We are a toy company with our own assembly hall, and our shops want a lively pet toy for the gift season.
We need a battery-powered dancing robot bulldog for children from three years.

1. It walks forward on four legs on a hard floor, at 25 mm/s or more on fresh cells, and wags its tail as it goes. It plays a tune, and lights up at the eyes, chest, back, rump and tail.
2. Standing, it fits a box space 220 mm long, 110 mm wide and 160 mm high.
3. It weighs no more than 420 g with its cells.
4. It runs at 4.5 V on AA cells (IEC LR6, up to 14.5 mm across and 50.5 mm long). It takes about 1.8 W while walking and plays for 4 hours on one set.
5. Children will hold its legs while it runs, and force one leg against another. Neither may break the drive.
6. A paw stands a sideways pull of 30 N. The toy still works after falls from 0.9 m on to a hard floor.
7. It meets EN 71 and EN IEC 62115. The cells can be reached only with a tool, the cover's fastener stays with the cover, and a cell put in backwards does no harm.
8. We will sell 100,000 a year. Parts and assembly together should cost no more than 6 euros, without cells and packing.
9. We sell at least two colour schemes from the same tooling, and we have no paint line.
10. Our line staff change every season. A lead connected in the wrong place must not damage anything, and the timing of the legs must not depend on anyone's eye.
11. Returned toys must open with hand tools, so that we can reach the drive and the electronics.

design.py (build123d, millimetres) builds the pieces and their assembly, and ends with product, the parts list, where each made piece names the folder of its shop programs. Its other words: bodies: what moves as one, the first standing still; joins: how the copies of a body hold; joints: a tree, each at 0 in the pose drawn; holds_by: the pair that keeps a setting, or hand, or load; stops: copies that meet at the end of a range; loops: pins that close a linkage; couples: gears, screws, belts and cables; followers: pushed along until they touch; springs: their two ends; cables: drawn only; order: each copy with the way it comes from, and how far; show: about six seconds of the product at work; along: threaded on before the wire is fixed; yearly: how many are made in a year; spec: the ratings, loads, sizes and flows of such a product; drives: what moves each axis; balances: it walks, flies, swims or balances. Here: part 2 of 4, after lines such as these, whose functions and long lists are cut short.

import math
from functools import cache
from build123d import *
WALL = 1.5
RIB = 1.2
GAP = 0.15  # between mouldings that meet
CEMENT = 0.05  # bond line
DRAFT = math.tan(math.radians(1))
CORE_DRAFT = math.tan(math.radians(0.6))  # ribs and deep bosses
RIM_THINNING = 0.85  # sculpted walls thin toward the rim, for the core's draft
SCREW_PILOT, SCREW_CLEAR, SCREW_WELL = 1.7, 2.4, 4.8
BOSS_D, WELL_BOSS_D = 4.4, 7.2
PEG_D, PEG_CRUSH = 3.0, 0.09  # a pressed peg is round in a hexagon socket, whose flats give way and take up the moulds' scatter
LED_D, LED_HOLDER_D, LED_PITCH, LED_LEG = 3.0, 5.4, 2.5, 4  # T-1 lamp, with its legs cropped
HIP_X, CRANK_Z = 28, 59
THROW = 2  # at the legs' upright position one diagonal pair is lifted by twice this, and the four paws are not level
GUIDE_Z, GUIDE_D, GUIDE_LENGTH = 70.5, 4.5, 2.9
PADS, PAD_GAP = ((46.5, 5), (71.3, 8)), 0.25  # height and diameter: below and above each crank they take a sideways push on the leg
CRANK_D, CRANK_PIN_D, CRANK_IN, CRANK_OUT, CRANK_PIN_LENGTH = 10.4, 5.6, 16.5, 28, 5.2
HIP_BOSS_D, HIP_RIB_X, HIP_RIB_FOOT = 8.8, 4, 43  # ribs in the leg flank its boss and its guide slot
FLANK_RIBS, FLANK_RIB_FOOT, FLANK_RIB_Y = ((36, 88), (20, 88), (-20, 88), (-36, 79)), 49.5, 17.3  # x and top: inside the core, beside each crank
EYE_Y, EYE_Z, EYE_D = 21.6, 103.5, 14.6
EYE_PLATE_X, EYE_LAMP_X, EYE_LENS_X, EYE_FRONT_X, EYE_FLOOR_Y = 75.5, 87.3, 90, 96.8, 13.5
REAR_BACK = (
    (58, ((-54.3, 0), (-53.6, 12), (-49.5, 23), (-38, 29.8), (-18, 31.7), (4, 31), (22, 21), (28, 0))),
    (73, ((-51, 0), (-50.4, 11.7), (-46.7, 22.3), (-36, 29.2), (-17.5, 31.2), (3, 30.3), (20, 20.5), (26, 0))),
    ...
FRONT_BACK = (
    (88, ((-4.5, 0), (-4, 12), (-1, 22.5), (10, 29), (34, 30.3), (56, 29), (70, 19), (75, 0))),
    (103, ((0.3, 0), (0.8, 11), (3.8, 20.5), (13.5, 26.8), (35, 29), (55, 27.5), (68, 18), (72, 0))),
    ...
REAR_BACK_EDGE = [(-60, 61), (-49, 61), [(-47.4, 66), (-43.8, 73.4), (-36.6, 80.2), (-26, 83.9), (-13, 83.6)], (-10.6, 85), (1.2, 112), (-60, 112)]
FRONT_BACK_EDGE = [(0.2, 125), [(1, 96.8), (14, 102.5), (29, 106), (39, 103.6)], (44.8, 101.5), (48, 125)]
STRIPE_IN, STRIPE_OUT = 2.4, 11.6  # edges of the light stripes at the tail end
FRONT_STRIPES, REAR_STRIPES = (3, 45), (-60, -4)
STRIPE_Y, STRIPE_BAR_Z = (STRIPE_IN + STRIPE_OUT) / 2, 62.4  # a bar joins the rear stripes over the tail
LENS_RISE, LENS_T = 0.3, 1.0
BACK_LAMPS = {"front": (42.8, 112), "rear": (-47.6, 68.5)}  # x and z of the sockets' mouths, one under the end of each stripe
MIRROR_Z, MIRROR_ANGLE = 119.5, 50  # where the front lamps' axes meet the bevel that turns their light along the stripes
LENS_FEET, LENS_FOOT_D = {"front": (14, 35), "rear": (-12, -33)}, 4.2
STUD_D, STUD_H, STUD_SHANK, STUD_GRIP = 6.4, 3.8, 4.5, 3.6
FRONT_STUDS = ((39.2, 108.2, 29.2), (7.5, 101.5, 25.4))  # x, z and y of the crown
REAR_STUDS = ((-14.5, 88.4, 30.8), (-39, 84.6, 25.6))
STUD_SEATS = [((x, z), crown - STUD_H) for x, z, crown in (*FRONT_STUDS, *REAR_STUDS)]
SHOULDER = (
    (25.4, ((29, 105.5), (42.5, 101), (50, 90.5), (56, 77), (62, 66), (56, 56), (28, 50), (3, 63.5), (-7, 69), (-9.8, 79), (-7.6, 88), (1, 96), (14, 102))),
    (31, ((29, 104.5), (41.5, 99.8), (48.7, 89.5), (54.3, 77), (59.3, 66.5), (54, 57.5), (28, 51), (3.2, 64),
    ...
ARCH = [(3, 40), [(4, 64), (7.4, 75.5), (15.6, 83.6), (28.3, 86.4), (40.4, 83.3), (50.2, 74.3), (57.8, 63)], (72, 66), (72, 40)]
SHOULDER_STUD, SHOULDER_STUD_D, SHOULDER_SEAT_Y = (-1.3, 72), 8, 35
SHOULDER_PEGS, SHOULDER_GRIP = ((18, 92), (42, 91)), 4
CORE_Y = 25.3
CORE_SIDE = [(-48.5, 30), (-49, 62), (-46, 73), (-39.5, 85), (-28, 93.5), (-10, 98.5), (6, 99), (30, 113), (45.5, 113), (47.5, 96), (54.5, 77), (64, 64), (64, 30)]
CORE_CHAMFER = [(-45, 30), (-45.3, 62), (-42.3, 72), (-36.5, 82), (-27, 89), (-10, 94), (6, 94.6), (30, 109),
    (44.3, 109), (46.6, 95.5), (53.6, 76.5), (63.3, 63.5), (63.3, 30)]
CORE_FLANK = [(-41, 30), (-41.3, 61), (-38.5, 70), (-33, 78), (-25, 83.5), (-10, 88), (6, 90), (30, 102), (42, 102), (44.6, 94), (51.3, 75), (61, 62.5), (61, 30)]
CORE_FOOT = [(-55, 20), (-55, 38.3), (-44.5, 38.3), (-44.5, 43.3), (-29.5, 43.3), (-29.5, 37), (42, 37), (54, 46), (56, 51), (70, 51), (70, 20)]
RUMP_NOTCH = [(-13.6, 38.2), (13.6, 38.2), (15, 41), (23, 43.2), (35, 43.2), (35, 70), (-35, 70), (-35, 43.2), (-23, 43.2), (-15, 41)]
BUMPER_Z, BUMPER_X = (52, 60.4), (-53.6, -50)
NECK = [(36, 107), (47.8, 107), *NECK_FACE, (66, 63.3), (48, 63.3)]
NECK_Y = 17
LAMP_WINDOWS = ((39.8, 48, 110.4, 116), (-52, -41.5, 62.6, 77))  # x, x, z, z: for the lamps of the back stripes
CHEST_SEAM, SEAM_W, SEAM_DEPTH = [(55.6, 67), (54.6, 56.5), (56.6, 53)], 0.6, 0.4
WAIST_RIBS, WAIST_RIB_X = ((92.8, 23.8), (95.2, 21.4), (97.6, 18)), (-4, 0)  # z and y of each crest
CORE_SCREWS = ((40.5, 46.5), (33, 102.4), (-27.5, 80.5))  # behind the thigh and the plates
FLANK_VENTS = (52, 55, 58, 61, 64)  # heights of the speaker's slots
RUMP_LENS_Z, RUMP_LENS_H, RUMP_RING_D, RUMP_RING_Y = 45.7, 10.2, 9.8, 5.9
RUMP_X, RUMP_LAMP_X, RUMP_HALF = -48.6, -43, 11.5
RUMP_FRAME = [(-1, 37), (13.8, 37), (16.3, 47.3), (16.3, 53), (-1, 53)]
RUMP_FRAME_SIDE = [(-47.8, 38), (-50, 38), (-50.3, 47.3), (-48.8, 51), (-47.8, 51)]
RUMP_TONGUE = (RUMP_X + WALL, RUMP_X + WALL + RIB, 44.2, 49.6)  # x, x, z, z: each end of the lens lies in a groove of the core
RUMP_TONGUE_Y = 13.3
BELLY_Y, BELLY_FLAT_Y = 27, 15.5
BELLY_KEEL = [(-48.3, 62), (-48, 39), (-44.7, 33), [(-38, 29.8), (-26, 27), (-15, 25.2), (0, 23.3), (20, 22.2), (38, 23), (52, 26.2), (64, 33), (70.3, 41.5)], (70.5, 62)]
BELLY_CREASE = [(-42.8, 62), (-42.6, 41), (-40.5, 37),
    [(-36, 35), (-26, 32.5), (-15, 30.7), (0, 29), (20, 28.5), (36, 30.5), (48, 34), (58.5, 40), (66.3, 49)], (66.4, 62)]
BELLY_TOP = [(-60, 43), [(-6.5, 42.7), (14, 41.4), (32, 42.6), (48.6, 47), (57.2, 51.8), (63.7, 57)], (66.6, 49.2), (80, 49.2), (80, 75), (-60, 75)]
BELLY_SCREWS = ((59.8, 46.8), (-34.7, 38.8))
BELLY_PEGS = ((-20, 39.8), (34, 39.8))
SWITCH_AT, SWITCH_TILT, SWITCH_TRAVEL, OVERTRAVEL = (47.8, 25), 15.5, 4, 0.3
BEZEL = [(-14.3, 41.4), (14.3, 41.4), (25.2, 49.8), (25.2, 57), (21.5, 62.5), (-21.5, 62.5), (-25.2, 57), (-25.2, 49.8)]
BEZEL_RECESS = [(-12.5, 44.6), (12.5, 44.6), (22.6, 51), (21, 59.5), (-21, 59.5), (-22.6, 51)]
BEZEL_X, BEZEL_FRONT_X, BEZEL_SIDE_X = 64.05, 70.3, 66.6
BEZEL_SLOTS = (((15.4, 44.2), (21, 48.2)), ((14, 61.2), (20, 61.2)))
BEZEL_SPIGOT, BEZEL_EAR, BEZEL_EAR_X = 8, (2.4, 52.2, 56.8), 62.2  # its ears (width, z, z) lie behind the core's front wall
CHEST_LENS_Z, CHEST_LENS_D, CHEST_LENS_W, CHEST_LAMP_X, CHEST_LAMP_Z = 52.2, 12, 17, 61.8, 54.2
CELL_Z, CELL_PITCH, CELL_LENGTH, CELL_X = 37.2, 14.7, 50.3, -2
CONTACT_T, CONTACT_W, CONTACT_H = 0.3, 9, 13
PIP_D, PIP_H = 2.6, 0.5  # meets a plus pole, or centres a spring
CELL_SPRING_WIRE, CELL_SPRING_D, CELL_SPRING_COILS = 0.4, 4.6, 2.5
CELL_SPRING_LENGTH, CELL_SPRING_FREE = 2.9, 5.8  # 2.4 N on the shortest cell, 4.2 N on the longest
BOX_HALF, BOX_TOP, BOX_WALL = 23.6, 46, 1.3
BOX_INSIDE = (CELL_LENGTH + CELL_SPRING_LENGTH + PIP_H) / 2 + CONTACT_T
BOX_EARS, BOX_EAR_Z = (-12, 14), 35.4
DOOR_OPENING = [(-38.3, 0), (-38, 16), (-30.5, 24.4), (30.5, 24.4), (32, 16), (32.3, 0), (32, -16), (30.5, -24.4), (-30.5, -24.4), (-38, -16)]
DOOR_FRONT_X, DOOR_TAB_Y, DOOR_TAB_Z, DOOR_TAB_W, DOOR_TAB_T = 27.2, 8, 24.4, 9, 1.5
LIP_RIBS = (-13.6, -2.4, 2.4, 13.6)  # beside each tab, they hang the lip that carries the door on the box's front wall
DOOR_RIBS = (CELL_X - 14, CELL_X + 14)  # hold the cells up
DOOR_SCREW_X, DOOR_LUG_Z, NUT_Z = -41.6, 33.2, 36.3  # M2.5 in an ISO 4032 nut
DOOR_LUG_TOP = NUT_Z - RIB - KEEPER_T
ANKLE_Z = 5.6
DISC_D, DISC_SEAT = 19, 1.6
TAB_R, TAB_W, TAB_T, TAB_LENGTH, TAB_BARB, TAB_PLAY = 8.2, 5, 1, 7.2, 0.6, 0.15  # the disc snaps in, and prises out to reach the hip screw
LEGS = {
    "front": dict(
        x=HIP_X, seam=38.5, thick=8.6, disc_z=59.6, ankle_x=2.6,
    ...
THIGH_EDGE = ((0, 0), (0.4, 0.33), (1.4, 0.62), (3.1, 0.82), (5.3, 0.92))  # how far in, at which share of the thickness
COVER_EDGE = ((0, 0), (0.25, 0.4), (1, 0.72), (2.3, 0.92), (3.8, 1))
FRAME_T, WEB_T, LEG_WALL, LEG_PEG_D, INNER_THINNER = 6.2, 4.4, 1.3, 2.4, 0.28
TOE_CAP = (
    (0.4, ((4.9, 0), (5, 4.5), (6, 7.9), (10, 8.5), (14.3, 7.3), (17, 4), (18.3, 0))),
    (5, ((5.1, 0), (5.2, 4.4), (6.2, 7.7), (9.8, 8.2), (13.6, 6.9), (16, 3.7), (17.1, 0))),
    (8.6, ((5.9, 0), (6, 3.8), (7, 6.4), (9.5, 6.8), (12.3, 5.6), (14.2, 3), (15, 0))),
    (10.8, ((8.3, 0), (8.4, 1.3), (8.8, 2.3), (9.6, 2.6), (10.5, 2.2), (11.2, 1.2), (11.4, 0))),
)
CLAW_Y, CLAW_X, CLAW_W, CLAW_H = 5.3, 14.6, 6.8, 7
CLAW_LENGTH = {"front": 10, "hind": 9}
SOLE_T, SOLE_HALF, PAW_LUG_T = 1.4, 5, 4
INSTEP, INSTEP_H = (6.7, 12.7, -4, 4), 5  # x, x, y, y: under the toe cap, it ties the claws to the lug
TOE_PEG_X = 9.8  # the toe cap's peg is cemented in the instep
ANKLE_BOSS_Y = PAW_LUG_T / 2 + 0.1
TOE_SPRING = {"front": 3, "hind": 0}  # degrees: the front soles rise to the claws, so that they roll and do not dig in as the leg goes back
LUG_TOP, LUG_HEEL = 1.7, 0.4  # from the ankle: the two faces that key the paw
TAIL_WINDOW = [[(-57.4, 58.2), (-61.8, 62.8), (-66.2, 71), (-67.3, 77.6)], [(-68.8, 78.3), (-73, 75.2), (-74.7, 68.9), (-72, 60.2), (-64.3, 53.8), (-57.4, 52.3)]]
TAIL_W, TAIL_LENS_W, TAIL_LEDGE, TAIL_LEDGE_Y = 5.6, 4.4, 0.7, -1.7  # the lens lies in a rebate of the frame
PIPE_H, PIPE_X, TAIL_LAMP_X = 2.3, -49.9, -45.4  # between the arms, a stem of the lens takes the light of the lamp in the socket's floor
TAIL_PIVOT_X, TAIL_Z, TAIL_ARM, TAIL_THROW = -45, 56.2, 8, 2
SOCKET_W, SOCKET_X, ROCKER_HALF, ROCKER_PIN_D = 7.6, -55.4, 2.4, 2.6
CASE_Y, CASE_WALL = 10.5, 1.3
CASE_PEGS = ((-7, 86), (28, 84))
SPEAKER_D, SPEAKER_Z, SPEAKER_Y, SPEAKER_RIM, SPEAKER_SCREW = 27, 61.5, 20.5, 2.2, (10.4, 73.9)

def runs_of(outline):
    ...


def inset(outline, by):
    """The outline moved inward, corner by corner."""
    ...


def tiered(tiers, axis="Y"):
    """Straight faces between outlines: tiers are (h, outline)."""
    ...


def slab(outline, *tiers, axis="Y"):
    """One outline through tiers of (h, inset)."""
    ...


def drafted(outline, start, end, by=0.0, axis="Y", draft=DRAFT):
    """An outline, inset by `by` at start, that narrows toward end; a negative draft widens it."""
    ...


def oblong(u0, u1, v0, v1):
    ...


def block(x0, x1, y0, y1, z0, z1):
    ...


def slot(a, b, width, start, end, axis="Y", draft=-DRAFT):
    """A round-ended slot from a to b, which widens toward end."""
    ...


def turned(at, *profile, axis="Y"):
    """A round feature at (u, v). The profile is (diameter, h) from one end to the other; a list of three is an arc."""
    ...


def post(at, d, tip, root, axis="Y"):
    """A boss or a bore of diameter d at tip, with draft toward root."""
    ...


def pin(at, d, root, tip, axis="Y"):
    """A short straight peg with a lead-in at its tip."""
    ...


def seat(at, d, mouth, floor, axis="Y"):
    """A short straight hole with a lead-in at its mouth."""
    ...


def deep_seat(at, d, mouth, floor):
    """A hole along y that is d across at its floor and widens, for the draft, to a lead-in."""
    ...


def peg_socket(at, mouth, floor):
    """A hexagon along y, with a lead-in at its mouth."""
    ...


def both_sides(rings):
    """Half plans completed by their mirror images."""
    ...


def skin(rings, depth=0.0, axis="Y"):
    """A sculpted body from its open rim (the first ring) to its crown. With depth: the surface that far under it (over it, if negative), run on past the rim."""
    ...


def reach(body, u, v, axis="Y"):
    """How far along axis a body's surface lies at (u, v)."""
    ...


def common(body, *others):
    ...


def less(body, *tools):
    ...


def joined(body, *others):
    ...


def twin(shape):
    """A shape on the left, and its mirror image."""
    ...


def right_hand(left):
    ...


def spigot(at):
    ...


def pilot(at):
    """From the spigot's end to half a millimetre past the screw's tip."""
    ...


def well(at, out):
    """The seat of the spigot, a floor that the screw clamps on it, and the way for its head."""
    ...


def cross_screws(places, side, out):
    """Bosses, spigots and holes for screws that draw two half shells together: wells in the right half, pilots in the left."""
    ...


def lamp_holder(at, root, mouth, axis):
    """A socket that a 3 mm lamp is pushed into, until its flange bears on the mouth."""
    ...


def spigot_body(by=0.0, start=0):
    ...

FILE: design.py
def make_eye_lens():
    d, h = EYE_D - 0.2, EYE_FRONT_X - EYE_LENS_X
    with BuildPart() as lens:
        add(turned((0, 0), (d, 0), (d - 0.1, 2.2), [(d - 0.1, 2.2), (d - 1.2, 4.3), (d - 4.4, h - 1)], (d - 5, h - 1.1),
            [(d - 5.6, h - 0.9), (d / 3, h - 0.25), (1, h)], axis="X"))
        add(turned((0, 0), (d - 2.4, 0), [(d - 2.5, 2.2), (d - 3.4, 3.6), (d - 5.8, h - 2.2)], (d / 4, h - 1.5), axis="X"), mode=Mode.SUBTRACT)
    return lens.part


# ---------------------------------------------------------------- Armour

BACKS = {"front": (both_sides(FRONT_BACK), FRONT_BACK_EDGE, FRONT_STRIPES, FRONT_STUDS), "rear": (both_sides(REAR_BACK), REAR_BACK_EDGE, REAR_STRIPES, REAR_STUDS)}


def back_body(which, depth=0.0):
    return skin(BACKS[which][0], depth, "Z")


def back_edge(which, by=0.0):
    return slab(BACKS[which][1], (-40, by), (40, by))


def light_stripes(which, by=0.0):
    rings, _, (x0, x1), _ = BACKS[which]
    return twin(drafted(oblong(x0, x1, STRIPE_IN, STRIPE_OUT), rings[0][0], 125, by, "Z", CORE_DRAFT))


def stripe_bar(by=0.0):
    return block(-60, -45, -STRIPE_Y, STRIPE_Y, 55, STRIPE_BAR_Z - by)


def stud_hole(x, z, crown, by=0.0):
    """A sliding fit on the stud's shoulder, opening outward."""
    d = lambda y: STUD_D + 0.25 + 2 * by + 2 * (y - crown + STUD_H) * CORE_DRAFT
    return turned((x, z), (d(14), 14), (d(60), 60))


def back_plate(which):
    with BuildPart() as plate:
        add(common(back_body(which), back_edge(which)))
        add(back_body(which, WALL), mode=Mode.SUBTRACT)
        add(light_stripes(which), mode=Mode.SUBTRACT)
        if which == "rear":
            add(stripe_bar(), mode=Mode.SUBTRACT)
        add([hole for stud in BACKS[which][3] for hole in twin(stud_hole(*stud))], mode=Mode.SUBTRACT)
    return plate.part


def make_front_back_plate():
    return back_plate("front")


def make_rear_back_plate():
    return back_plate("rear")


def ridge():
    return slab(CORE_SIDE, (-5, -CEMENT), (5, -CEMENT))


def ridge_z(x):
    return reach(ridge(), x, 0, "Z")


def lens_foot(x):
    """It stands on the core's ridge, with a peg in the seam."""
    top = ridge_z(x)
    return joined(less(post((x, 0), LENS_FOOT_D, top - 3, 125, "Z"), ridge()), post((x, 0), PEG_D - 0.15, top - 3, top + 3, "Z"))


def mirror_bevel():
    x, run = BACK_LAMPS["front"][0], 1 / math.tan(math.radians(MIRROR_ANGLE))
    low, high = -2.1, 4
    return slab([(x - high * run, MIRROR_Z + high), (x - low * run, MIRROR_Z + low), (50, MIRROR_Z + low), (50, MIRROR_Z + high)], (-20, 0), (20, 0))


def back_lens(which):
    """Two raised stripes on a plate that lies between core and armour. Each stripe is a light guide, fed from one end, and its frosted underside
    lets the light out all along it. The rear lamps shine straight up the steep tail end; the front ones shine on a polished bevel."""
    rings, _, (x0, x1), _ = BACKS[which]
    under, (lamp_x, mouth) = WALL + CEMENT, BACK_LAMPS[which]
    plate = drafted(oblong(x0 - 0.3, x1 + 0.3, -STRIPE_OUT - 1.2, STRIPE_OUT + 1.2), rings[0][0], 125, 0, "Z", CORE_DRAFT)
    holders, bores = zip(*(lamp_holder((lamp_x, y), 125, mouth, "Z") for y in (STRIPE_Y, -STRIPE_Y)))
    raised = [*light_stripes(which, GAP), *([stripe_bar(GAP)] if which == "rear" else [])]
    with BuildPart() as lens:
        add(common(back_body(which, under), plate))
        add(common(back_body(which, -LENS_RISE), joined(*raised)))
        add(back_body(which, under + LENS_T), mode=Mode.SUBTRACT)
        add(back_edge(which, 0.2), mode=Mode.INTERSECT)
        add([common(leg, back_body(which, under + LENS_T / 2)) for leg in (*holders, *map(lens_foot, LENS_FEET[which]))])
        add(list(bores), mode=Mode.SUBTRACT)
        if which == "front":
            add(mirror_bevel(), mode=Mode.SUBTRACT)
    return lens.part


def make_front_back_lens():
    return back_lens("front")


def make_rear_back_lens():
    return back_lens("rear")


def stud(d, shank):
    """A bolt-like stud. Its shoulder is at y = 0."""
    with BuildPart() as bolt:
        add(turned((0, 0), (PEG_D - 0.6, -shank), (PEG_D, 0.3 - shank), (PEG_D, STUD_SHANK - shank), (PEG_D + 2 * (shank - STUD_SHANK) * CORE_DRAFT, 0), (d, 0),
            [(d - 0.05, 1.3), (d * 0.7, STUD_H - 0.75), (0, STUD_H)]))
        with BuildSketch(Plane.XZ.offset(0.7 - STUD_H)):
            Rectangle(d * 0.45, 0.8)
            Rectangle(0.8, d * 0.45)
        extrude(amount=-1, mode=Mode.SUBTRACT)
    return bolt.part


def make_stud():
    return stud(STUD_D, STUD_SHANK)


def make_shoulder_stud():
    return stud(SHOULDER_STUD_D, SHOULDER_SEAT_Y - CORE_Y + SHOULDER_GRIP)


def arch(by=0.0):
    return drafted(ARCH, 24, 45, -by, draft=-3 * DRAFT)


@cache
def make_shoulder_left():
    rim = SHOULDER[0][0]
    boss = turned(SHOULDER_STUD, (PEG_D + 2.7, rim), (PEG_D + 3, SHOULDER_SEAT_Y - 3), (SHOULDER_STUD_D + 2.6, SHOULDER_SEAT_Y - 1.2), (SHOULDER_STUD_D + 2.9, 45))
    posts = [post(p, 4, rim, 45) for p in SHOULDER_PEGS]
    with BuildPart() as plate:
        add(less(skin(SHOULDER), arch()))
        add(less(skin(SHOULDER, WALL), arch(WALL), boss, *posts), mode=Mode.SUBTRACT)
        add([pin(p, PEG_D, rim + 0.5, rim - SHOULDER_GRIP) for p in SHOULDER_PEGS])
        add(turned(SHOULDER_STUD, (PEG_D + 0.55, rim - 1), (PEG_D + 0.3, SHOULDER_SEAT_Y), (SHOULDER_STUD_D + 0.3, SHOULDER_SEAT_Y), (SHOULDER_STUD_D + 0.6, 45)),
            mode=Mode.SUBTRACT)
    return plate.part


def make_shoulder_right():
    return right_hand(make_shoulder_left())


# ---------------------------------------------------------------- Legs

def pillow(outline, thick, edge, crown=None, depth=0.0):
    """A half shell that rolls over from its outline, or the surface at a depth under it; with crown, it rises on to a disc at that height."""
    rim, top = depth * RIM_THINNING, thick - depth
    rings = [(top * share or -min(depth, 0.3), tuple(inset([list(outline)], rim + by * (1 - rim / edge[-1][0] / 1.5))[0])) for by, share in edge]
    if crown:
        thinning = lambda z: 1 - 0.12 * min(max((crown - 10 - z) / 25, 0), 1)
        rings = [(h, tuple((x, z, min(h, h * thinning(z))) for x, z in ring)) for h, ring in rings]
        turns = [math.pi / 2 + 2 * math.pi * k / len(outline) for k in range(len(outline))]
        rings.append((top, tuple((DISC_D / 2.3 * math.cos(t), crown + DISC_D / 2.3 * math.sin(t)) for t in turns)))
    return skin(tuple(rings))


def trimmed(shell, edge, hubs, depth, by):
    """A pillow inside its edge and clear of the hubs, or the room in it."""
    body = common(shell, drafted(edge, -1, 12, by + depth))
    return less(body, *(post(hub[:2], hub[2] + 2 * (by + depth), -1, 12) for hub in hubs))


def thigh_body(leg, depth=0.0, inner=False):
    thick, crown = ((leg["thick"] - INNER_THINNER) / THIGH_EDGE[-1][1], None) if inner else (leg["thick"], leg["disc_z"])
    return trimmed(pillow(leg["thigh"], thick, THIGH_EDGE, crown, depth), leg["thigh_edge"], () if inner else leg["hubs"][:1], depth, -0.6 if inner else GAP)


def cover_body(leg, depth=0.0, inner=False):
    return trimmed(pillow(leg["cover"], leg["cover_thick"], COVER_EDGE, depth=depth), leg["cover_edge"], leg["hubs"][:2], depth, -0.5 if inner else GAP)


def hub(x, z, d, h):
    """An ornamental joint: a barrel with a stepped cap."""
    return turned((x, z), (d, 0), (d - 0.25, h - 1.2), (d - 1.2, h - 0.6), (d * 0.6, h - 0.6), (d * 0.55, h), (d * 0.33, h), (d * 0.28, h - 0.4))


def shank_body(leg):
    """Half of the lower leg, with its hubs and the ribbed web behind the knee."""
    web = slab(leg["web"], (0, 0), (WEB_T - 0.5, 0.1), (WEB_T, 0.6))
    x, z = runs_of(leg["web"])[0][0]
    grooves = [drafted(oblong(x - 2, x + 8, z - k - 0.45, z - k + 0.45), WEB_T - 0.7, 9, draft=-DRAFT) for k in (4, 7, 10) if leg["x"] > 0]
    piston = [] if leg["x"] > 0 else [common(turned((-12.4, 0), (3.2, 34), (3.2, 38), (5, 38.6), (5, 45), axis="Z"), block(-20, 0, 0, 9, 30, 50))]
    return joined(slab(leg["frame"], (0, 0), (FRAME_T - 0.7, 0.1), (FRAME_T, 0.7)), less(web, *grooves) if grooves else web, *piston, *(hub(*h) for h in leg["hubs"]))


def shank_room(leg):
    hubs = [post(h[:2], h[2] - 2 * LEG_WALL - 0.3, min(h[3] - 2, FRAME_T + 0.4), -1) for h in leg["hubs"][:3]]
    return joined(drafted(leg["pocket"], -1, FRAME_T - LEG_WALL), *hubs)


def paw_gate(which, by=0.0):
    """Where the paw's lug enters the ankle."""
    x = LEGS[which]["ankle_x"]
    gate = drafted(oblong(x - LUG_HEEL - 0.08, x + 7, -1, ANKLE_Z + LUG_TOP + 0.1), -1, PAW_LUG_T / 2 + CEMENT - by, by)
    return gate.rotate(Axis((x, 0, ANKLE_Z), (0, -1, 0)), TOE_SPRING[which])


@cache
def thigh_cover(which):
    leg = LEGS[which]
    disc, top = (0, leg["disc_z"]), leg["thick"]
    floor, catch = top - DISC_SEAT, TAB_R + TAB_PLAY
    bosses = [post(leg["thigh_screw"], BOSS_D, 0, 12), *(post(p, LEG_PEG_D + 2.2, 0, 12) for p in leg["thigh_pegs"]), post(disc, DISC_D + 2.6, floor - LEG_WALL, 12)]
    lugs = [drafted(oblong(-TAB_W / 2 - 0.7, TAB_W / 2 + 0.7, *sorted((disc[1] + k * catch, disc[1] + k * (catch + WALL)))), floor - 1, floor - TAB_LENGTH, 0.01, draft=CORE_DRAFT) for k in (-1, 1)]
    with BuildPart() as cover:
        add(thigh_body(leg))
        add(less(thigh_body(leg, WALL), *bosses), mode=Mode.SUBTRACT)
        add(turned(disc, (DISC_D - 3, 0), (DISC_D - 3, floor), (DISC_D + 0.2, floor), (DISC_D + 0.3, top - 0.7), (DISC_D + 3.4, top + 0.5)), mode=Mode.SUBTRACT)
        add(block(-TAB_W / 2 - TAB_PLAY, TAB_W / 2 + TAB_PLAY, 0, floor + 0.2, disc[1] - catch, disc[1] + catch), mode=Mode.SUBTRACT)
        add([*lugs, spigot(leg["thigh_screw"])])
        add([pilot(leg["thigh_screw"]), *(deep_seat(p, LEG_PEG_D + 0.02, 0, 5.8) for p in leg["thigh_pegs"])], mode=Mode.SUBTRACT)
        if which == "hind":  # the panel line above and below the disc
            add(less(drafted([(-2.3, 40), (-1.6, 40), (2.6, 84), (1.9, 84)], -1, 12, draft=-DRAFT), pillow(leg["thigh"], top, THIGH_EDGE, leg["disc_z"], 0.4)),
                mode=Mode.SUBTRACT)
    return cover.part


@cache
def leg_frame(which):
    leg = LEGS[which]
    knee, ankle = (h[:2] for h in leg["hubs"][:2])
    with BuildPart() as frame:
        add(shank_body(leg))
        add(less(shank_room(leg), post(knee, LEG_PEG_D + 2, 0, 9), post(ankle, LEG_PEG_D + 1.9, ANKLE_BOSS_Y, 9)), mode=Mode.SUBTRACT)
        add([seat(knee, LEG_PEG_D + 0.1, 0, 5.5), seat(ankle, LEG_PEG_D + 0.1, ANKLE_BOSS_Y, 4.6), paw_gate(which)], mode=Mode.SUBTRACT)
    return frame.part


@cache
def shin_cover(which):
    leg = LEGS[which]
    with BuildPart() as cover:
        add(cover_body(leg))
        add(less(cover_body(leg, LEG_WALL), post(leg["cover_screw"], BOSS_D, 0, 12)), mode=Mode.SUBTRACT)
        add(spigot(leg["cover_screw"]))
        add(pilot(leg["cover_screw"]), mode=Mode.SUBTRACT)
    return cover.part


def leg_face(which):
    """The y of the flat on a leg's inner side."""
    return LEGS[which]["seam"] - LEGS[which]["thick"] + INNER_THINNER


def guide_slot(start, end, by=0.0):
    spare = THROW + 1
    return slot((0, GUIDE_Z - spare), (0, GUIDE_Z + spare), GUIDE_D + 0.25 - 2 * by, start, end, draft=0)


@cache
def inner_leg(which):
    """The red inner half, from hip to ankle, drawn for a right leg: it rides on the crank pin and slides on the guide post."""
    leg = LEGS[which]
    pad, crank = leg["seam"] - CRANK_OUT - 0.1, (0, CRANK_Z)
    knee, ankle = (h[:2] for h in leg["hubs"][:2])
    bosses = [post(p, WELL_BOSS_D - 0.3, 0, 12) for p in (leg["thigh_screw"], leg["cover_screw"])]
    bosses += [post(crank, HIP_BOSS_D, pad - CRANK_PIN_LENGTH + 0.25, 12), *(post(p, LEG_PEG_D + 1, 0, 12) for p in leg["thigh_pegs"])]
    rib = lambda x0, x1, z0, z1: [drafted(oblong(*sorted((k * x0, k * x1)), z0, z1), 0.6, 12, draft=-CORE_DRAFT) for k in (-1, 1)]
    ribs = [*rib(HIP_RIB_X, HIP_RIB_X + 1, HIP_RIB_FOOT, 85), *rib(HIP_RIB_X + 0.5, 25, CRANK_Z - 0.5, CRANK_Z + 0.5)]
    with BuildPart() as shell:
        add([thigh_body(leg, inner=True), shank_body(leg), cover_body(leg, inner=True), post(crank, HIP_BOSS_D, pad, pad - 3)])
        for room in (less(thigh_body(leg, WALL, True), *ribs), shank_room(leg), cover_body(leg, LEG_WALL, True)):
            add(less(room, *bosses), mode=Mode.SUBTRACT)
        add(paw_gate(which), mode=Mode.SUBTRACT)
        add([pin(p, LEG_PEG_D, 0.5, -3) for p in leg["thigh_pegs"]])
        add([turned(p, (LEG_PEG_D - 0.7, -4), (LEG_PEG_D - 0.1, -3.7), (LEG_PEG_D + 0.04, step), (LEG_PEG_D + 1, step), (LEG_PEG_D + 1.3, FRAME_T + 0.8))
            for p, step in ((knee, 0), (ankle, ANKLE_BOSS_Y))])
        add([well(leg["thigh_screw"], 12), well(leg["cover_screw"], 12), seat(crank, CRANK_PIN_D + 0.2, pad, 0), guide_slot(2, 12)], mode=Mode.SUBTRACT)
    return shell.part


def make_front_thigh_left():
    return thigh_cover("front")


def make_front_thigh_right():
    return right_hand(thigh_cover("front"))


def make_hind_thigh_left():
    return thigh_cover("hind")


def make_hind_thigh_right():
    return right_hand(thigh_cover("hind"))


def make_front_frame_left():
    return leg_frame("front")


def make_front_frame_right():
    return right_hand(leg_frame("front"))

def make_hind_frame_left():
    return leg_frame("hind")


def make_hind_frame_right():
    return right_hand(leg_frame("hind"))


def make_shin_cover_left():
    return shin_cover("front")


def make_shin_cover_right():
    return right_hand(shin_cover("front"))


def make_calf_cover_left():
    return shin_cover("hind")


def make_calf_cover_right():
    return right_hand(shin_cover("hind"))


def make_front_leg_right():
    return inner_leg("front")


def make_front_leg_left():
    return right_hand(inner_leg("front"))


def make_hind_leg_right():
    return inner_leg("hind")


def make_hind_leg_left():
    return right_hand(inner_leg("hind"))


def disc_tab():
    """A snap arm. The back of its barb is a ramp of 60 degrees, which holds in a fall and lets go when the disc is prised."""
    stations = ((1, 0.15, 0), (0.1 - TAB_LENGTH, 0.03, 0), (0.1 - TAB_LENGTH - TAB_BARB / math.sqrt(3), 0.02, TAB_BARB), (-TAB_LENGTH - 0.8, 0.015, TAB_BARB), (-TAB_LENGTH - 2, 0, -0.1))
    half = lambda y: TAB_W / 2 + (y - 1) * CORE_DRAFT
    return tiered([(y, oblong(-half(y), half(y), TAB_R - TAB_T - stout, TAB_R + barb)) for y, stout, barb in stations])


def make_hip_disc():
    """A domed lens with a three-spoked wheel on its face. Its seat is at y = 0."""
    with BuildPart() as disc:
        add(turned((0, 0), (DISC_D, 0), (DISC_D - 0.05, 1.3), (DISC_D - 2.6, 2.3), (DISC_D - 5, 2.5)))
        add(turned((0, 0), (DISC_D - 3, 0), (DISC_D - 5, 0.9)), mode=Mode.SUBTRACT)
        add([disc_tab(), disc_tab().rotate(Axis.Y, 180)])
        with BuildSketch(Plane.XZ.offset(-2.2)):
            Circle(DISC_D / 2 - 3)
            Circle(2.8, mode=Mode.SUBTRACT)
            with PolarLocations(4, 3, start_angle=30):
                Rectangle(7, 2.6, mode=Mode.SUBTRACT)
            Circle(1.4)
        extrude(amount=-1, mode=Mode.SUBTRACT)
    return disc.part


def claw(length, depth=0.0):
    """One claw, at the left of the paw: a dome, pointed forward."""
    shape, rings = ((-0.5, 0), (-0.42, 0.38), (-0.1, 0.5), (0.28, 0.36), (0.5, 0), (0.28, -0.36), (-0.1, -0.5), (-0.42, -0.38)), []
    for share, size, back in ((0, 1, 0), (0.4, 0.93, 0.2), (0.75, 0.7, 0.8), (1, 0.2, 1.5)):
        z = share * (CLAW_H - depth) if share else -0.5 * bool(depth)
        rings.append((z, tuple((CLAW_X - back + u * (length - 2.2 * depth) * size, CLAW_Y + v * (CLAW_W - 2 * depth) * size) for u, v in shape)))
    return skin(tuple(rings), 0, "Z")


def sole(by=0.0):
    return drafted(oblong(4.9 - 3 * by, CLAW_X - 1.5, -SOLE_HALF, SOLE_HALF), -by, SOLE_T + by, -by, "Z")


def paw_eye():
    d = LEG_PEG_D + 2 * CEMENT
    return turned((0, ANKLE_Z), (d, -PAW_LUG_T), (d, 30))


def paw_treads(by=0.0):
    """Teeth under the hind claws grip the floor on the push."""
    return [slab([(x - 0.7, -0.1), (x + 0.7, -0.1), (x, 0.7)], (-10, by), (10, by)) for x in (CLAW_X, CLAW_X + 2.2)]


def paw(which):
    length = CLAW_LENGTH[which]
    with BuildPart() as foot:
        add([sole(), drafted(oblong(*INSTEP), SOLE_T / 2, INSTEP_H, axis="Z"), *twin(claw(length))])
        with BuildSketch(Plane.XZ):
            with Locations((0, ANKLE_Z)):
                Circle(2.5)
            Polygon((0.04 - LUG_HEEL, 0), (8.5, 0), (8.5, SOLE_T), (6, ANKLE_Z + LUG_TOP), (-LUG_HEEL - 0.04, ANKLE_Z + LUG_TOP), align=None)
        lug = extrude(amount=PAW_LUG_T, both=True, mode=Mode.PRIVATE)
        add(common(lug, drafted(oblong(-5, 10, -PAW_LUG_T / 2, PAW_LUG_T / 2), 0, 9, axis="Z", draft=CORE_DRAFT)))
        add([*twin(claw(length, 1.1)), paw_eye(), seat((TOE_PEG_X, 0), LEG_PEG_D + 2 * CEMENT, INSTEP_H, SOLE_T - GAP, "Z")], mode=Mode.SUBTRACT)
        if which == "hind":
            add(paw_treads(), mode=Mode.SUBTRACT)
    return foot.part


def make_front_paw():
    return paw("front")


def make_hind_paw():
    return paw("hind")


def toe_reliefs(by=0.0):
    """What the toe cap leaves free for the claws, the sole and the lug."""
    lug = drafted(oblong(2, 9, -PAW_LUG_T / 2, PAW_LUG_T / 2), -1, ANKLE_Z + 1.9 + by, -0.25 - by, "Z")
    return [*twin(claw(CLAW_LENGTH["front"], -GAP - by)), sole(CEMENT + by), lug]


def middle_toe():
    side = [(12, TOE_CAP[0][0]), [(18.9, TOE_CAP[0][0]), (18.3, 4.6), (15.6, 9), (11, 11.3)], (9, 10.4), (9, 9.8)]
    return common(slab(side, (-4, 0), (4, 0)), drafted([(8, -3.8), (14, -2.2), (20, -1.6), (20, 1.6), (14, 2.2), (8, 3.8)], 0, 12, axis="Z"))


def make_toe_cap():
    rings = both_sides(TOE_CAP)
    room = tuple((z - lower, tuple(inset([list(ring)], by)[0])) for (z, ring), (lower, by) in zip(rings, ((0.5, 1), (0.4, 1.25), (0.8, 1.1), (1.2, 0.3))))
    with BuildPart() as cap:
        add([skin(rings, 0, "Z"), middle_toe()])
        add(skin(room, 0, "Z"), mode=Mode.SUBTRACT)
        for relief in toe_reliefs():
            add(relief, mode=Mode.SUBTRACT)
        add(turned((TOE_PEG_X, 0), (LEG_PEG_D - 0.6, SOLE_T), (LEG_PEG_D, SOLE_T + 0.3), (LEG_PEG_D, INSTEP_H - 0.5), (LEG_PEG_D + 0.3, TOE_CAP[-1][0] - 0.7), axis="Z"))
    return cap.part


# ---------------------------------------------------------------- Torso

def neck_body(depth=0.0):
    return slab(NECK, (-1 if depth else 0, depth), (NECK_Y - 1 - depth * 0.8, depth + 0.17), (NECK_Y - depth, depth + 0.7))


def core_body(depth=0.0):
    """The left half of the black core with its bumper and neck, or the room in it."""
    start, (z0, z1), (inner_x, outer_x) = -1 if depth else 0, BUMPER_Z, BUMPER_X
    trunk = tiered([(y, inset(outline, by + depth)) for y, outline,
        by in ((start, CORE_SIDE, 0), (13 - depth / 5, CORE_SIDE, 0.4), (21 - depth / 2, CORE_CHAMFER, 0), (CORE_Y - depth, CORE_FLANK, 0))])
    bumper = tiered([(y, inset(oblong(x, -37, z0, z1), by + depth)) for y, x,
        by in ((start, inner_x, 0), (8, inner_x + 0.2, 0.1), (CORE_Y + 0.9 - depth * 1.7, outer_x, 0.3))])
    return joined(trunk, bumper, neck_body(depth))


def rump_corner(by=0.0):
    """What the belly's rim takes off the rear panel."""
    return less(block(-56, -44.4, 1, 30, 30, 43.3 + by), slab(RUMP_NOTCH, (-57, GAP + by), (-43, GAP + by), axis="X"))


def core_holes():
    """Plain holes in the flank, for the cranks, pegs and studs, the speaker's slots, and the panel line beside the chest."""
    cranks = [turned((x, CRANK_Z), (CRANK_D + 0.4, 22), (CRANK_D + 0.4, BELLY_Y - 0.4), (CRANK_D + 1.2, BELLY_Y), (CRANK_D + 1.2, 30)) for x in (-HIP_X, HIP_X)]
    pegs = [*(seat(p, PEG_D + 0.1, CORE_Y, 22) for p in BELLY_PEGS), *(peg_socket(p, CORE_Y, CORE_Y - SHOULDER_GRIP - 0.1) for p in (*SHOULDER_PEGS, SHOULDER_STUD))]
    seam = drafted([*CHEST_SEAM, *((x + SEAM_W, z) for x, z in CHEST_SEAM[::-1])], CORE_Y - SEAM_DEPTH, 27, draft=-DRAFT)
    return [*cranks, *pegs, seam, *(slot((-5, z), (6, z), 1.2, 23, 27) for z in FLANK_VENTS)]


def rump_frame():
    return common(drafted(RUMP_FRAME_SIDE, 0, 17, draft=CORE_DRAFT), slab(RUMP_FRAME, (-52, 0), (-47, 0), axis="X"))


def bumper_flute():
    (z0, z1), (inner_x, outer_x) = BUMPER_Z, BUMPER_X
    return slab([(inner_x - 2, 9), (inner_x + 0.9, 9), (inner_x + 1.05, 9.6), (outer_x + 0.9, 28), (inner_x - 2, 28)], (z0 + 2.8, 0), (z1 - 2.8, 0), axis="Z")


def core_notches(by=0.0):
    """Openings on the seam: the foot, the tail's gap, the rump lens, the spigots of head and bezel, and the back lenses' lamps and pegs."""
    half = BEZEL_SPIGOT / 2
    low, high, wall_x = TAIL_Z - SOCKET_W / 2 - 0.2, TAIL_Z + SOCKET_W / 2 + 0.2, -48.5
    tail_gap = [(-60, low - 1.5), (wall_x, low - 1.5), (wall_x, low), (TAIL_PIVOT_X - 2, low), (TAIL_PIVOT_X - 2, high),
        (wall_x, high), (wall_x, high + 1), (-60, high + 1)]
    return [
        drafted(CORE_FOOT, -1, 30, by - 0.5),
        drafted(tail_gap, -1, 6.7 - by, by - 0.05, draft=CORE_DRAFT),
        drafted(oblong(-55, RUMP_TONGUE[0] + 0.5, RUMP_LENS_Z - RUMP_LENS_H / 2, RUMP_LENS_Z + RUMP_LENS_H / 2), -1, RUMP_HALF + 0.05 - by, by - 0.17, draft=CORE_DRAFT),
        spigot_body(by - 0.1, -1),
        drafted(oblong(61, 66, 49, CHEST_LAMP_Z + half), -1, half + 0.1 - by, by - GAP, draft=CORE_DRAFT),
        *(drafted(oblong(*window), -1, STRIPE_Y + LED_HOLDER_D / 2 + 0.4 - by, by, draft=CORE_DRAFT) for window in LAMP_WINDOWS),
        *(turned((x, 0), (PEG_D + 0.1 - 2 * by, ridge_z(x) - 3.5), (PEG_D + 0.1 - 2 * by, ridge_z(x) + 2), axis="Z") for feet in LENS_FEET.values() for x in feet),
    ]


def core_half(side):
    bosses, spigots, holes = cross_screws(CORE_SCREWS, side, 28)
    shelves = [drafted(oblong(-49, TAIL_PIVOT_X + 2.8, z, z + 1.8), -1, 26, 0.27, draft=-CORE_DRAFT) for z in (TAIL_Z - 5.7, TAIL_Z + 3.9)]
    sockets = [*(post(p, PEG_D + 2.3, CASE_Y + 0.05, 26) for p in CASE_PEGS), *(post(p, PEG_D + 2 * WALL, CORE_Y - SHOULDER_GRIP, 26) for p in (*SHOULDER_PEGS, SHOULDER_STUD))]
    ribs = [drafted(oblong(x - RIB / 2, x + RIB / 2, FLANK_RIB_FOOT, top), FLANK_RIB_Y, 26, draft=-CORE_DRAFT) for x, top in FLANK_RIBS]
    ribs.append(drafted(oblong(-49, RUMP_TONGUE[1] + RIB, RUMP_TONGUE[2] + 0.4, TAIL_Z - 5), RUMP_HALF - 1.5, 26, draft=-CORE_DRAFT))
    speaker = [post((0, SPEAKER_Z), SPEAKER_D + 2.4, SPEAKER_Y - SPEAKER_RIM + 0.3, 26),
        post(SPEAKER_SCREW, BOSS_D, SPEAKER_Y - SPEAKER_RIM, 26)] if side == "left" else []
    arc = lambda r: [(HIP_X + r * math.cos(math.radians(a)), CRANK_Z + r * math.sin(math.radians(a))) for a in range(-15, 161, 25)]
    with BuildPart() as core:
        add([core_body(), rump_frame(), *(post(p, PEG_D + 2.2, top, 0) for p, top in STUD_SEATS)])
        add([drafted(oblong(*WAIST_RIB_X, z - 0.7, z + 0.7), 10, y) for z, y in WAIST_RIBS])
        add(less(core_body(WALL), *bosses, *shelves, *sockets, *ribs, *speaker, *(post(p, PEG_D + 2.2, top - STUD_SHANK - 1, 28) for p, top in STUD_SEATS)), mode=Mode.SUBTRACT)
        add(drafted([arc(23.4), arc(21.8)[::-1]], CORE_Y - 0.5, CORE_Y + 3))
        for which, leg in LEGS.items():
            x, top = leg["x"], leg_face(which) - PAD_GAP
            add(post((x, CRANK_Z), CRANK_D + 3.4, BELLY_Y, CORE_Y - 0.5))
            add([*(post((x, z), d, top, CORE_Y - 0.5) for z, d in PADS), pin((x, GUIDE_Z), GUIDE_D, top - 0.5, top + GUIDE_LENGTH)])
            add([post((x, z), d - 2 * WALL, top - WALL, CORE_Y - 2) for z, d in PADS], mode=Mode.SUBTRACT)
        add([*core_notches(), rump_corner(), bumper_flute()], mode=Mode.SUBTRACT)
        add(drafted(oblong(*RUMP_TONGUE), 0, RUMP_TONGUE_Y + 0.2, -0.22, draft=CORE_DRAFT), mode=Mode.SUBTRACT)
        add(turned((TAIL_PIVOT_X, 0), (2.7, TAIL_Z - 6), (2.7, TAIL_Z + 6.5), axis="Z"), mode=Mode.SUBTRACT)
        add([turned(p, (PEG_D + 0.66, -1), (PEG_D + 0.1, top - STUD_GRIP)) for p, top in STUD_SEATS], mode=Mode.SUBTRACT)
        add([peg_socket(p, top, top - STUD_GRIP) for p, top in STUD_SEATS], mode=Mode.SUBTRACT)
        add([turned(p, (PEG_D + 0.7, CASE_Y), (PEG_D + 0.1, CASE_Y + 0.35), (PEG_D + 0.1, CASE_Y + 3), (PEG_D - 0.1, 22.5)) for p in CASE_PEGS], mode=Mode.SUBTRACT)
        if speaker:
            chamber = turned((0, SPEAKER_Z), (SPEAKER_D + 0.3, 17), (SPEAKER_D + 0.1, SPEAKER_Y), (SPEAKER_D - 1.4, SPEAKER_Y), (SPEAKER_D - 1.5, CORE_Y - WALL))
            add(less(chamber, *sockets), mode=Mode.SUBTRACT)
            add(seat(SPEAKER_SCREW, SCREW_PILOT, SPEAKER_Y - SPEAKER_RIM, CORE_Y - 1.2), mode=Mode.SUBTRACT)
            add(spigots)
        add([*holes, *core_holes()], mode=Mode.SUBTRACT)
    return core.part


def make_core_left():
    return core_half("left")


def make_core_right():
    return right_hand(core_half("right"))


@cache
def belly_body(depth=0.0, whole=False):
    """The left half of the keel-shaped belly, or both, before its rim is cut."""
    tiers = [(0, inset(BELLY_KEEL, depth)), (BELLY_FLAT_Y - depth / 4, inset(BELLY_KEEL, depth + 0.3)), (BELLY_Y - depth, inset(BELLY_CREASE, depth * 0.6))]
    if whole:
        return tiered([(-y, outline) for y, outline in tiers[:0:-1]] + tiers)
    return tiered([(-1 if depth else 0, tiers[0][1]), *tiers[1:]])


def door_opening(by=0.0):
    return slab(DOOR_OPENING, (15, by), (37.5, by), axis="Z")


SWITCH_PLACE = Pos(SWITCH_AT[0], 0, SWITCH_AT[1]) * Rot(0, -SWITCH_TILT, 0)  # z points into the belly
KNOB, SWITCH_BODY, SWITCH_SEAT = (7, 10), (6, 15, 5.5), 3.2


def seam_notch(outline, x0, x1, by):
    """A front outline as a notch in the left half, its sill sloping for the draft."""
    half = [p for p in outline if p[0] > 0]
    return slab([(-1, half[0][1] - 0.2), *half, (-1, half[-1][1])], (x0, by), (x1, by), axis="X")


def belly_notches(by=0.0):
    """Openings for the door and its lug, the rear panel, the bezel and the switch's knob."""
    reach_y = (KNOB[1] - KNOB[0] + SWITCH_TRAVEL) / 2 - 0.2 + OVERTRAVEL
    return [
        door_opening(by),
        drafted(oblong(DOOR_SCREW_X - 3.2, -36, 25, NUT_Z - 1.2), -1, 4.2 - by, by),
        seam_notch(RUMP_NOTCH, -55, -38 - by, by),
        seam_notch(BEZEL, BEZEL_X - 0.1 + by, 75, by - GAP),
        slot((0, -reach_y), (0, reach_y), KNOB[0] + 0.4 - 2 * by, -2, 2.5, "Z", 0).moved(SWITCH_PLACE),
    ]


def belly_half(side):
    bosses, spigots, holes = cross_screws(BELLY_SCREWS, side, 29)
    across, along, high = SWITCH_BODY
    top = SWITCH_SEAT + high
    cradle = less(drafted(oblong(-across / 2 - RIB, across / 2 + RIB, SWITCH_SEAT, top + RIB), 0, 27, 0.1, draft=-CORE_DRAFT / 2 - 0.004),
                  drafted(oblong(-across / 2, across / 2, 0, top), along / 2 + 0.05, -1, draft=-CORE_DRAFT),
                      drafted(oblong(-across / 2, across / 2, 0, 15), 5.5, -1, -0.02, draft=-CORE_DRAFT),
                      drafted(oblong(-across / 2 + 1, across / 2 - 1, 0, top), 0, 28, draft=CORE_DRAFT))
    ledges = [less(drafted(oblong(x - 5.3, x + 5.3, BOX_EAR_Z - 1.3, BOX_EAR_Z + 1.4), BOX_HALF + 0.2, 27, draft=-DRAFT), block(x - 4.05, x + 4.05, 20, 30, BOX_EAR_Z, 40))
        for x in BOX_EARS]
    nut_bar = drafted(oblong(DOOR_SCREW_X - 3.7, BELLY_SCREWS[1][0], NUT_Z - 1.2, NUT_Z + 3.2), 0, 27, draft=-CORE_DRAFT)
    with BuildPart() as belly:
        add(belly_body())
        add(belly_body(WALL), mode=Mode.SUBTRACT)
        add([drafted(BELLY_TOP, -1, 30), *belly_notches()], mode=Mode.SUBTRACT)
        add([common(feature, belly_body(WALL / 2), block(-60, 80, 0, 30, 0, 60)) for feature in (*bosses, *ledges, nut_bar, cradle.moved(SWITCH_PLACE))])
        add([pin(p, PEG_D, BELLY_Y - 1, CORE_Y - WALL) for p in BELLY_PEGS] + spigots)
        add(block(DOOR_SCREW_X - 2.55, DOOR_SCREW_X + 2.55, -1, 3, NUT_Z, NUT_Z + 2.1), mode=Mode.SUBTRACT)
        add(drafted(oblong(DOOR_SCREW_X - 2, DOOR_SCREW_X + 2, NUT_Z, NUT_Z + 2.1), 2, 16, 0.05, draft=CORE_DRAFT), mode=Mode.SUBTRACT)
        add([turned((DOOR_SCREW_X, 0), (2.8, 30), (2.8, 41), axis="Z"), *holes], mode=Mode.SUBTRACT)
    return belly.part


def make_belly_left():
    return belly_half("left")


def make_belly_right():
    return right_hand(belly_half("right"))


def make_slider():
    across, along = KNOB
    with BuildPart() as slider:
        with BuildSketch(Plane.XY.offset(SWITCH_SEAT - 1.3)):
            RectangleRounded(across + 2, along + 2 * SWITCH_TRAVEL + 1, 1)
        extrude(amount=RIB)
        with BuildSketch(Plane.XY.offset(SWITCH_SEAT - 1.3)):
            SlotOverall(along, across, rotation=90)
        extrude(amount=-3.1, taper=0.6)
        add([slab([(y - 0.45, -1.3), (y + 0.45, -1.3), (y, -0.7)], (-5, 0), (5, 0), axis="X") for y in (-3, -1.8, -0.6, 0.6, 1.8, 3)], mode=Mode.SUBTRACT)
        with BuildSketch(Plane.XY.offset(0.3)):
            Rectangle(3.2, 3.2)
        extrude(amount=4, mode=Mode.SUBTRACT)
    return slider.part


def bezel_windows(by=0.0):
    """Behind the lens: the mould forms the ears through them."""
    (width, z0, z1), half = BEZEL_EAR, BEZEL_SPIGOT / 2
    return twin(drafted(oblong(half, half + width + 0.1, z0 - 0.1, z1 + 0.1), BEZEL_EAR_X + by, 72, by, "X", -CORE_DRAFT))


def make_chest_bezel():
    """Its square spigot is shut in between the halves of the core."""
    face, (width, z0, z1), half = BEZEL_X + WALL, BEZEL_EAR, BEZEL_SPIGOT / 2
    front = [(BEZEL_X - 1, -30), (BEZEL_SIDE_X - 1.6, -30), (BEZEL_FRONT_X, -14.3), (BEZEL_FRONT_X, 14.3), (BEZEL_SIDE_X - 1.6, 30), (BEZEL_X - 1, 30)]
    bar = turned((face - 0.2, CHEST_LENS_Z), (5.4, CHEST_LENS_W / 2 + 0.2), [(5.4, 18.8), (3.8, 20.7), (0, 21.5)])
    with BuildPart() as bezel:
        add(drafted(BEZEL, BEZEL_X, 72, axis="X"))
        add(slab(front, (35, 0), (70, 0), axis="Z"), mode=Mode.INTERSECT)
        add(slab(BEZEL_RECESS, (face, 0.8), (72, -1.4), axis="X"), mode=Mode.SUBTRACT)
        add(twin(common(bar, block(face - 0.1, 80, 0, 30, 40, 60))))
        add([cut for a, b in BEZEL_SLOTS for cut in twin(less(slot(a, b, 1, face, 72, "X"), slab(front, (35, 0.5), (70, 0.5), axis="Z")))], mode=Mode.SUBTRACT)
        add(block(BEZEL_EAR_X - RIB, BEZEL_X + 0.5, -half, half, CHEST_LAMP_Z - half + 0.4, CHEST_LAMP_Z + half))
        add(block(BEZEL_EAR_X - RIB, BEZEL_EAR_X, -half - width, half + width, z0, z1))
        add(bezel_windows(), mode=Mode.SUBTRACT)
        add(turned((0, CHEST_LAMP_Z), (LED_HOLDER_D + 0.3, 60), (LED_HOLDER_D + 0.3, 70), axis="X"), mode=Mode.SUBTRACT)
    return bezel.part


def make_chest_lens():
    back, half = BEZEL_X + WALL + CEMENT, CHEST_LENS_W / 2
    barrel = lambda depth: turned((back + 0.3, CHEST_LENS_Z), (1, depth - half), (CHEST_LENS_D - 2.4 - 2 * depth, depth - half + 0.4),
        [(CHEST_LENS_D - 0.5 - 2 * depth, depth - half + 1.6), (CHEST_LENS_D - 2 * depth, 0), (CHEST_LENS_D - 0.5 - 2 * depth, half - 1.6 - depth)],
        (CHEST_LENS_D - 2.4 - 2 * depth, half - 0.4 - depth), (1, half - depth))
    holder, bore = lamp_holder((0, CHEST_LAMP_Z), 73, CHEST_LAMP_X, "X")
    with BuildPart() as lens:
        add(barrel(0))
        add([barrel(RIB), block(50, back, -20, 20, 40, 65)], mode=Mode.SUBTRACT)
        add(common(holder, joined(barrel(RIB / 2), block(50, back + 1, -5, 5, 50, 58))))
        add([bore, post((0, CHEST_LAMP_Z), LED_D - 0.2, 69.8, CHEST_LAMP_X + 4, "X")], mode=Mode.SUBTRACT)
    return lens.part


def make_rump_lens():
    rings = [(y, RUMP_LENS_Z) for y in (-RUMP_RING_Y, RUMP_RING_Y)]
    holder, bore = lamp_holder((0, RUMP_LENS_Z), RUMP_X + 1, RUMP_LAMP_X, "X")
    with BuildPart() as lens:
        with BuildSketch(Plane.YZ.offset(RUMP_X)):
            with Locations((0, RUMP_LENS_Z)):
                Rectangle(2 * RUMP_HALF, RUMP_LENS_H)
        extrude(amount=WALL)
        add(twin(block(*RUMP_TONGUE[:2], RUMP_HALF - 2, RUMP_TONGUE_Y, *RUMP_TONGUE[2:])))
        add([holder, *(turned(p, (RUMP_RING_D, RUMP_X), (RUMP_RING_D - 0.15, RUMP_X - 2.2), (RUMP_RING_D - 1.2, RUMP_X - 2.8),
            (5, RUMP_X - 2.8), (4.4, RUMP_X - 0.6), axis="X") for p in rings)])
        add(bore, mode=Mode.SUBTRACT)
    return lens.part


# ---------------------------------------------------------------- Battery box

LUG_W, LUG_R, LUG_FLAT, LUG_SLOT = 3, 0.6, 3, 1.1
GUIDE_RIB = 1.5  # a plus pole reaches past it to the pip, the flat end of a reversed cell does not
PLATES = {"bridge": (CELL_PITCH / 2, CELL_PITCH + CONTACT_W), "terminal": (-CELL_PITCH, CONTACT_W)}  # the y of its middle at the front end, and its width
BOX_ROOF = BOX_TOP - BOX_WALL
CONTACT_Z = BOX_ROOF - CONTACT_H
HALF_TURN = Pos(CELL_X, 0, 0) * Rot(0, 0, 180) * Pos(-CELL_X, 0, 0)  # from the box's front end to its rear


@cache
def belly_wall():
    return less(belly_body(0, True), belly_body(WALL, True))


def box_room():
    return drafted(oblong(CELL_X - BOX_INSIDE, CELL_X + BOX_INSIDE, BOX_WALL - BOX_HALF + 0.1, BOX_HALF - BOX_WALL - 0.1), BOX_ROOF, 20, 0, "Z", -CORE_DRAFT)


def lug_slots(low, high, by=0.0):
    end, half = CELL_X + BOX_INSIDE + by, LUG_W / 2 + 0.2 + by
    return [block(end - LUG_SLOT - 2 * by, end, y - half, y + half, low, high) for y, _ in PLATES.values()]


def make_battery_box():
    end, outer = CELL_X + BOX_INSIDE, BOX_INSIDE + BOX_WALL + 0.15
    plan = lambda x1: oblong(CELL_X - outer, x1, -BOX_HALF, BOX_HALF)
    plates = [(y - width / 2, y + width / 2) for y, width in PLATES.values()]
    guides = [drafted(oblong(end - GUIDE_RIB, end + 0.6, y - 1.2, y + 1.2), CONTACT_Z + 1, BOX_ROOF + 0.5, 0, "Z", -CORE_DRAFT) for plate in plates for y in plate]
    grooves = [drafted(oblong(end - CONTACT_T - 0.1, end + 0.02, y0 - 0.1, y1 + 0.1), BOX_ROOF, CONTACT_Z - 1, 0, "Z", -CORE_DRAFT) for y0, y1 in plates]
    cheek = slab([(end, 20), (30.2, 20), (30.2, 29.5), (end, BOX_EAR_Z)], (BOX_HALF - BOX_WALL - 0.1, 0), (BOX_HALF - 0.15, 0))
    hanger = [(end + 0.5, BOX_EAR_Z), (end + BOX_WALL, BOX_EAR_Z), (31.4, 25), (31.4, 20), (DOOR_FRONT_X + 0.3, 20), (DOOR_FRONT_X + 0.3, DOOR_TAB_Z), (end + 0.5, 28.5)]
    with BuildPart() as box:
        add(slab(plan(CELL_X + outer), (21, 0.16), (BOX_EAR_Z, 0), (BOX_TOP, 0.12), axis="Z"))
        add(belly_body(WALL + 0.35, True), mode=Mode.INTERSECT)
        add([box_room(), block(end - 1, end + 3, -21, 21, 20, 28.5)], mode=Mode.SUBTRACT)
        add(common(belly_wall(), door_opening(GAP), block(DOOR_FRONT_X + 0.3, 40, -30, 30, 15, 40)))
        add(twin(less(common(cheek, belly_body(WALL / 2, True)),
            common(block(20, DOOR_FRONT_X + 0.3, 0, 30, 15, 40), less(belly_body(0, True), belly_body(WALL + GAP, True))))))
        add([common(slab(hanger, (y - 1, 0), (y + 1, 0)), drafted(oblong(20, 40, y - 0.7, y + 0.7), 22, 40, 0, "Z", CORE_DRAFT), belly_body(WALL / 2, True)) for y in LIP_RIBS])
        add([ear for x in BOX_EARS for ear in twin(block(x - 4, x + 4, BOX_HALF - 0.5, CORE_Y, BOX_EAR_Z, BOX_EAR_Z + 1.5))])
        add(twin(drafted(oblong(CELL_X - 20, CELL_X + 20, CELL_PITCH / 2 - 0.6, CELL_PITCH / 2 + 0.6), CELL_Z + 3, BOX_ROOF + 0.5, 0, "Z", -DRAFT)))
        add([*guides, *(guide.moved(HALF_TURN) for guide in guides)])
        add([cut.moved(place) for cut in (*grooves, *lug_slots(BOX_ROOF - 1, BOX_TOP + 1)) for place in (Pos(), HALF_TURN)], mode=Mode.SUBTRACT)
    return box.part


def make_battery_door():
    rear, y0, y1 = DOOR_OPENING[0][0], DOOR_TAB_Y - DOOR_TAB_W / 2, DOOR_TAB_Y + DOOR_TAB_W / 2
    with BuildPart() as door:
        add(common(belly_wall(), door_opening(0.2), block(-50, DOOR_FRONT_X, -30, 30, 15, 40)))
        add(twin(block(DOOR_FRONT_X - 3, DOOR_FRONT_X + 3, y0, y1, DOOR_TAB_Z, DOOR_TAB_Z + DOOR_TAB_T)))
        add(twin(block(DOOR_FRONT_X - 3, DOOR_FRONT_X, y0, y1, 23.2, DOOR_TAB_Z + 0.1)))
        add(block(DOOR_SCREW_X - 2.9, rear + 1.7, -3.8, 3.8, DOOR_LUG_Z, DOOR_LUG_TOP))
        add(block(rear + 0.3, rear + 1.7, -3.8, 3.8, 30.6, DOOR_LUG_Z + 0.1))
        add([common(drafted(oblong(x - 0.5, x + 0.5, -18, 18), CELL_Z - 7.3, 20, 0, "Z", -CORE_DRAFT), belly_body(WALL / 2, True)) for x in DOOR_RIBS])
        add(turned((DOOR_SCREW_X, 0), (2.8, 30), (2.8, 40), axis="Z"), mode=Mode.SUBTRACT)
    return door.part


LUG_LENGTH = BOX_WALL - LUG_R + math.pi / 2 * (LUG_R + CONTACT_T / 2) + LUG_FLAT


def pips(which):
    half = (PLATES[which][1] - CONTACT_W) / 2
    return [(x, CELL_Z - CONTACT_Z) for x in sorted({half, -half})]


def contact_blank(which, lug=LUG_LENGTH):
    """A plate with a lug, and a pip for each cell. It stands on y = 0, with its back on z = 0."""
    with BuildPart() as blank:
        with BuildSketch():
            RectangleRounded(PLATES[which][1], CONTACT_H, 0.5, align=(Align.CENTER, Align.MIN))
            Rectangle(LUG_W, CONTACT_H + lug, align=(Align.CENTER, Align.MIN))
        extrude(amount=CONTACT_T)
        for foot, mode in ((CONTACT_T, Mode.ADD), (0, Mode.SUBTRACT)):
            add([turned(p, (PIP_D + 2 * PIP_H, foot), (PIP_D, foot + PIP_H), axis="Z") for p in pips(which)], mode=mode)
    return blank.part


def contact(which):
    """The plate as fitted: its lug passes the box's roof and is folded down on it."""
    rise = BOX_WALL - LUG_R
    with BuildPart() as plate:
        add(contact_blank(which, rise))
        with BuildSketch(Plane.YZ):
            with Locations((CONTACT_H + rise, CONTACT_T + LUG_R)):
                Circle(LUG_R + CONTACT_T)
                Circle(LUG_R, mode=Mode.SUBTRACT)
                Rectangle(2, 2, align=(Align.MIN, Align.MAX), mode=Mode.INTERSECT)
            with Locations((CONTACT_H + BOX_WALL, CONTACT_T + LUG_R)):
                Rectangle(CONTACT_T, LUG_FLAT, align=(Align.MIN, Align.MIN))
        extrude(amount=LUG_W / 2, both=True)
    return plate.part

def make_bridge_contact():
    return contact("bridge")


def make_terminal_contact():
    return contact("terminal")


def coil(d, wire_d, length):
    """The room that a compression spring takes as fitted."""
    with BuildPart() as spring:
        with BuildSketch():
            Circle(d / 2)
            Circle(d / 2 - wire_d, mode=Mode.SUBTRACT)
        extrude(amount=length)
    return spring.part


def make_cell_spring():
    return coil(CELL_SPRING_D, CELL_SPRING_WIRE, CELL_SPRING_LENGTH)


# ---------------------------------------------------------------- Tail

def tail_rebate(by=0.0):
    """The bed of the lens and of its stem, open to the left."""
    stem = oblong(-59, SOCKET_X + 1, TAIL_Z - PIPE_H / 2, TAIL_Z + PIPE_H / 2)
    return [drafted(outline, TAIL_LEDGE_Y + by, TAIL_W, by - CEMENT - out, draft=-CORE_DRAFT) for outline, out in ((TAIL_WINDOW, TAIL_LEDGE / 2), (stem, 0))]
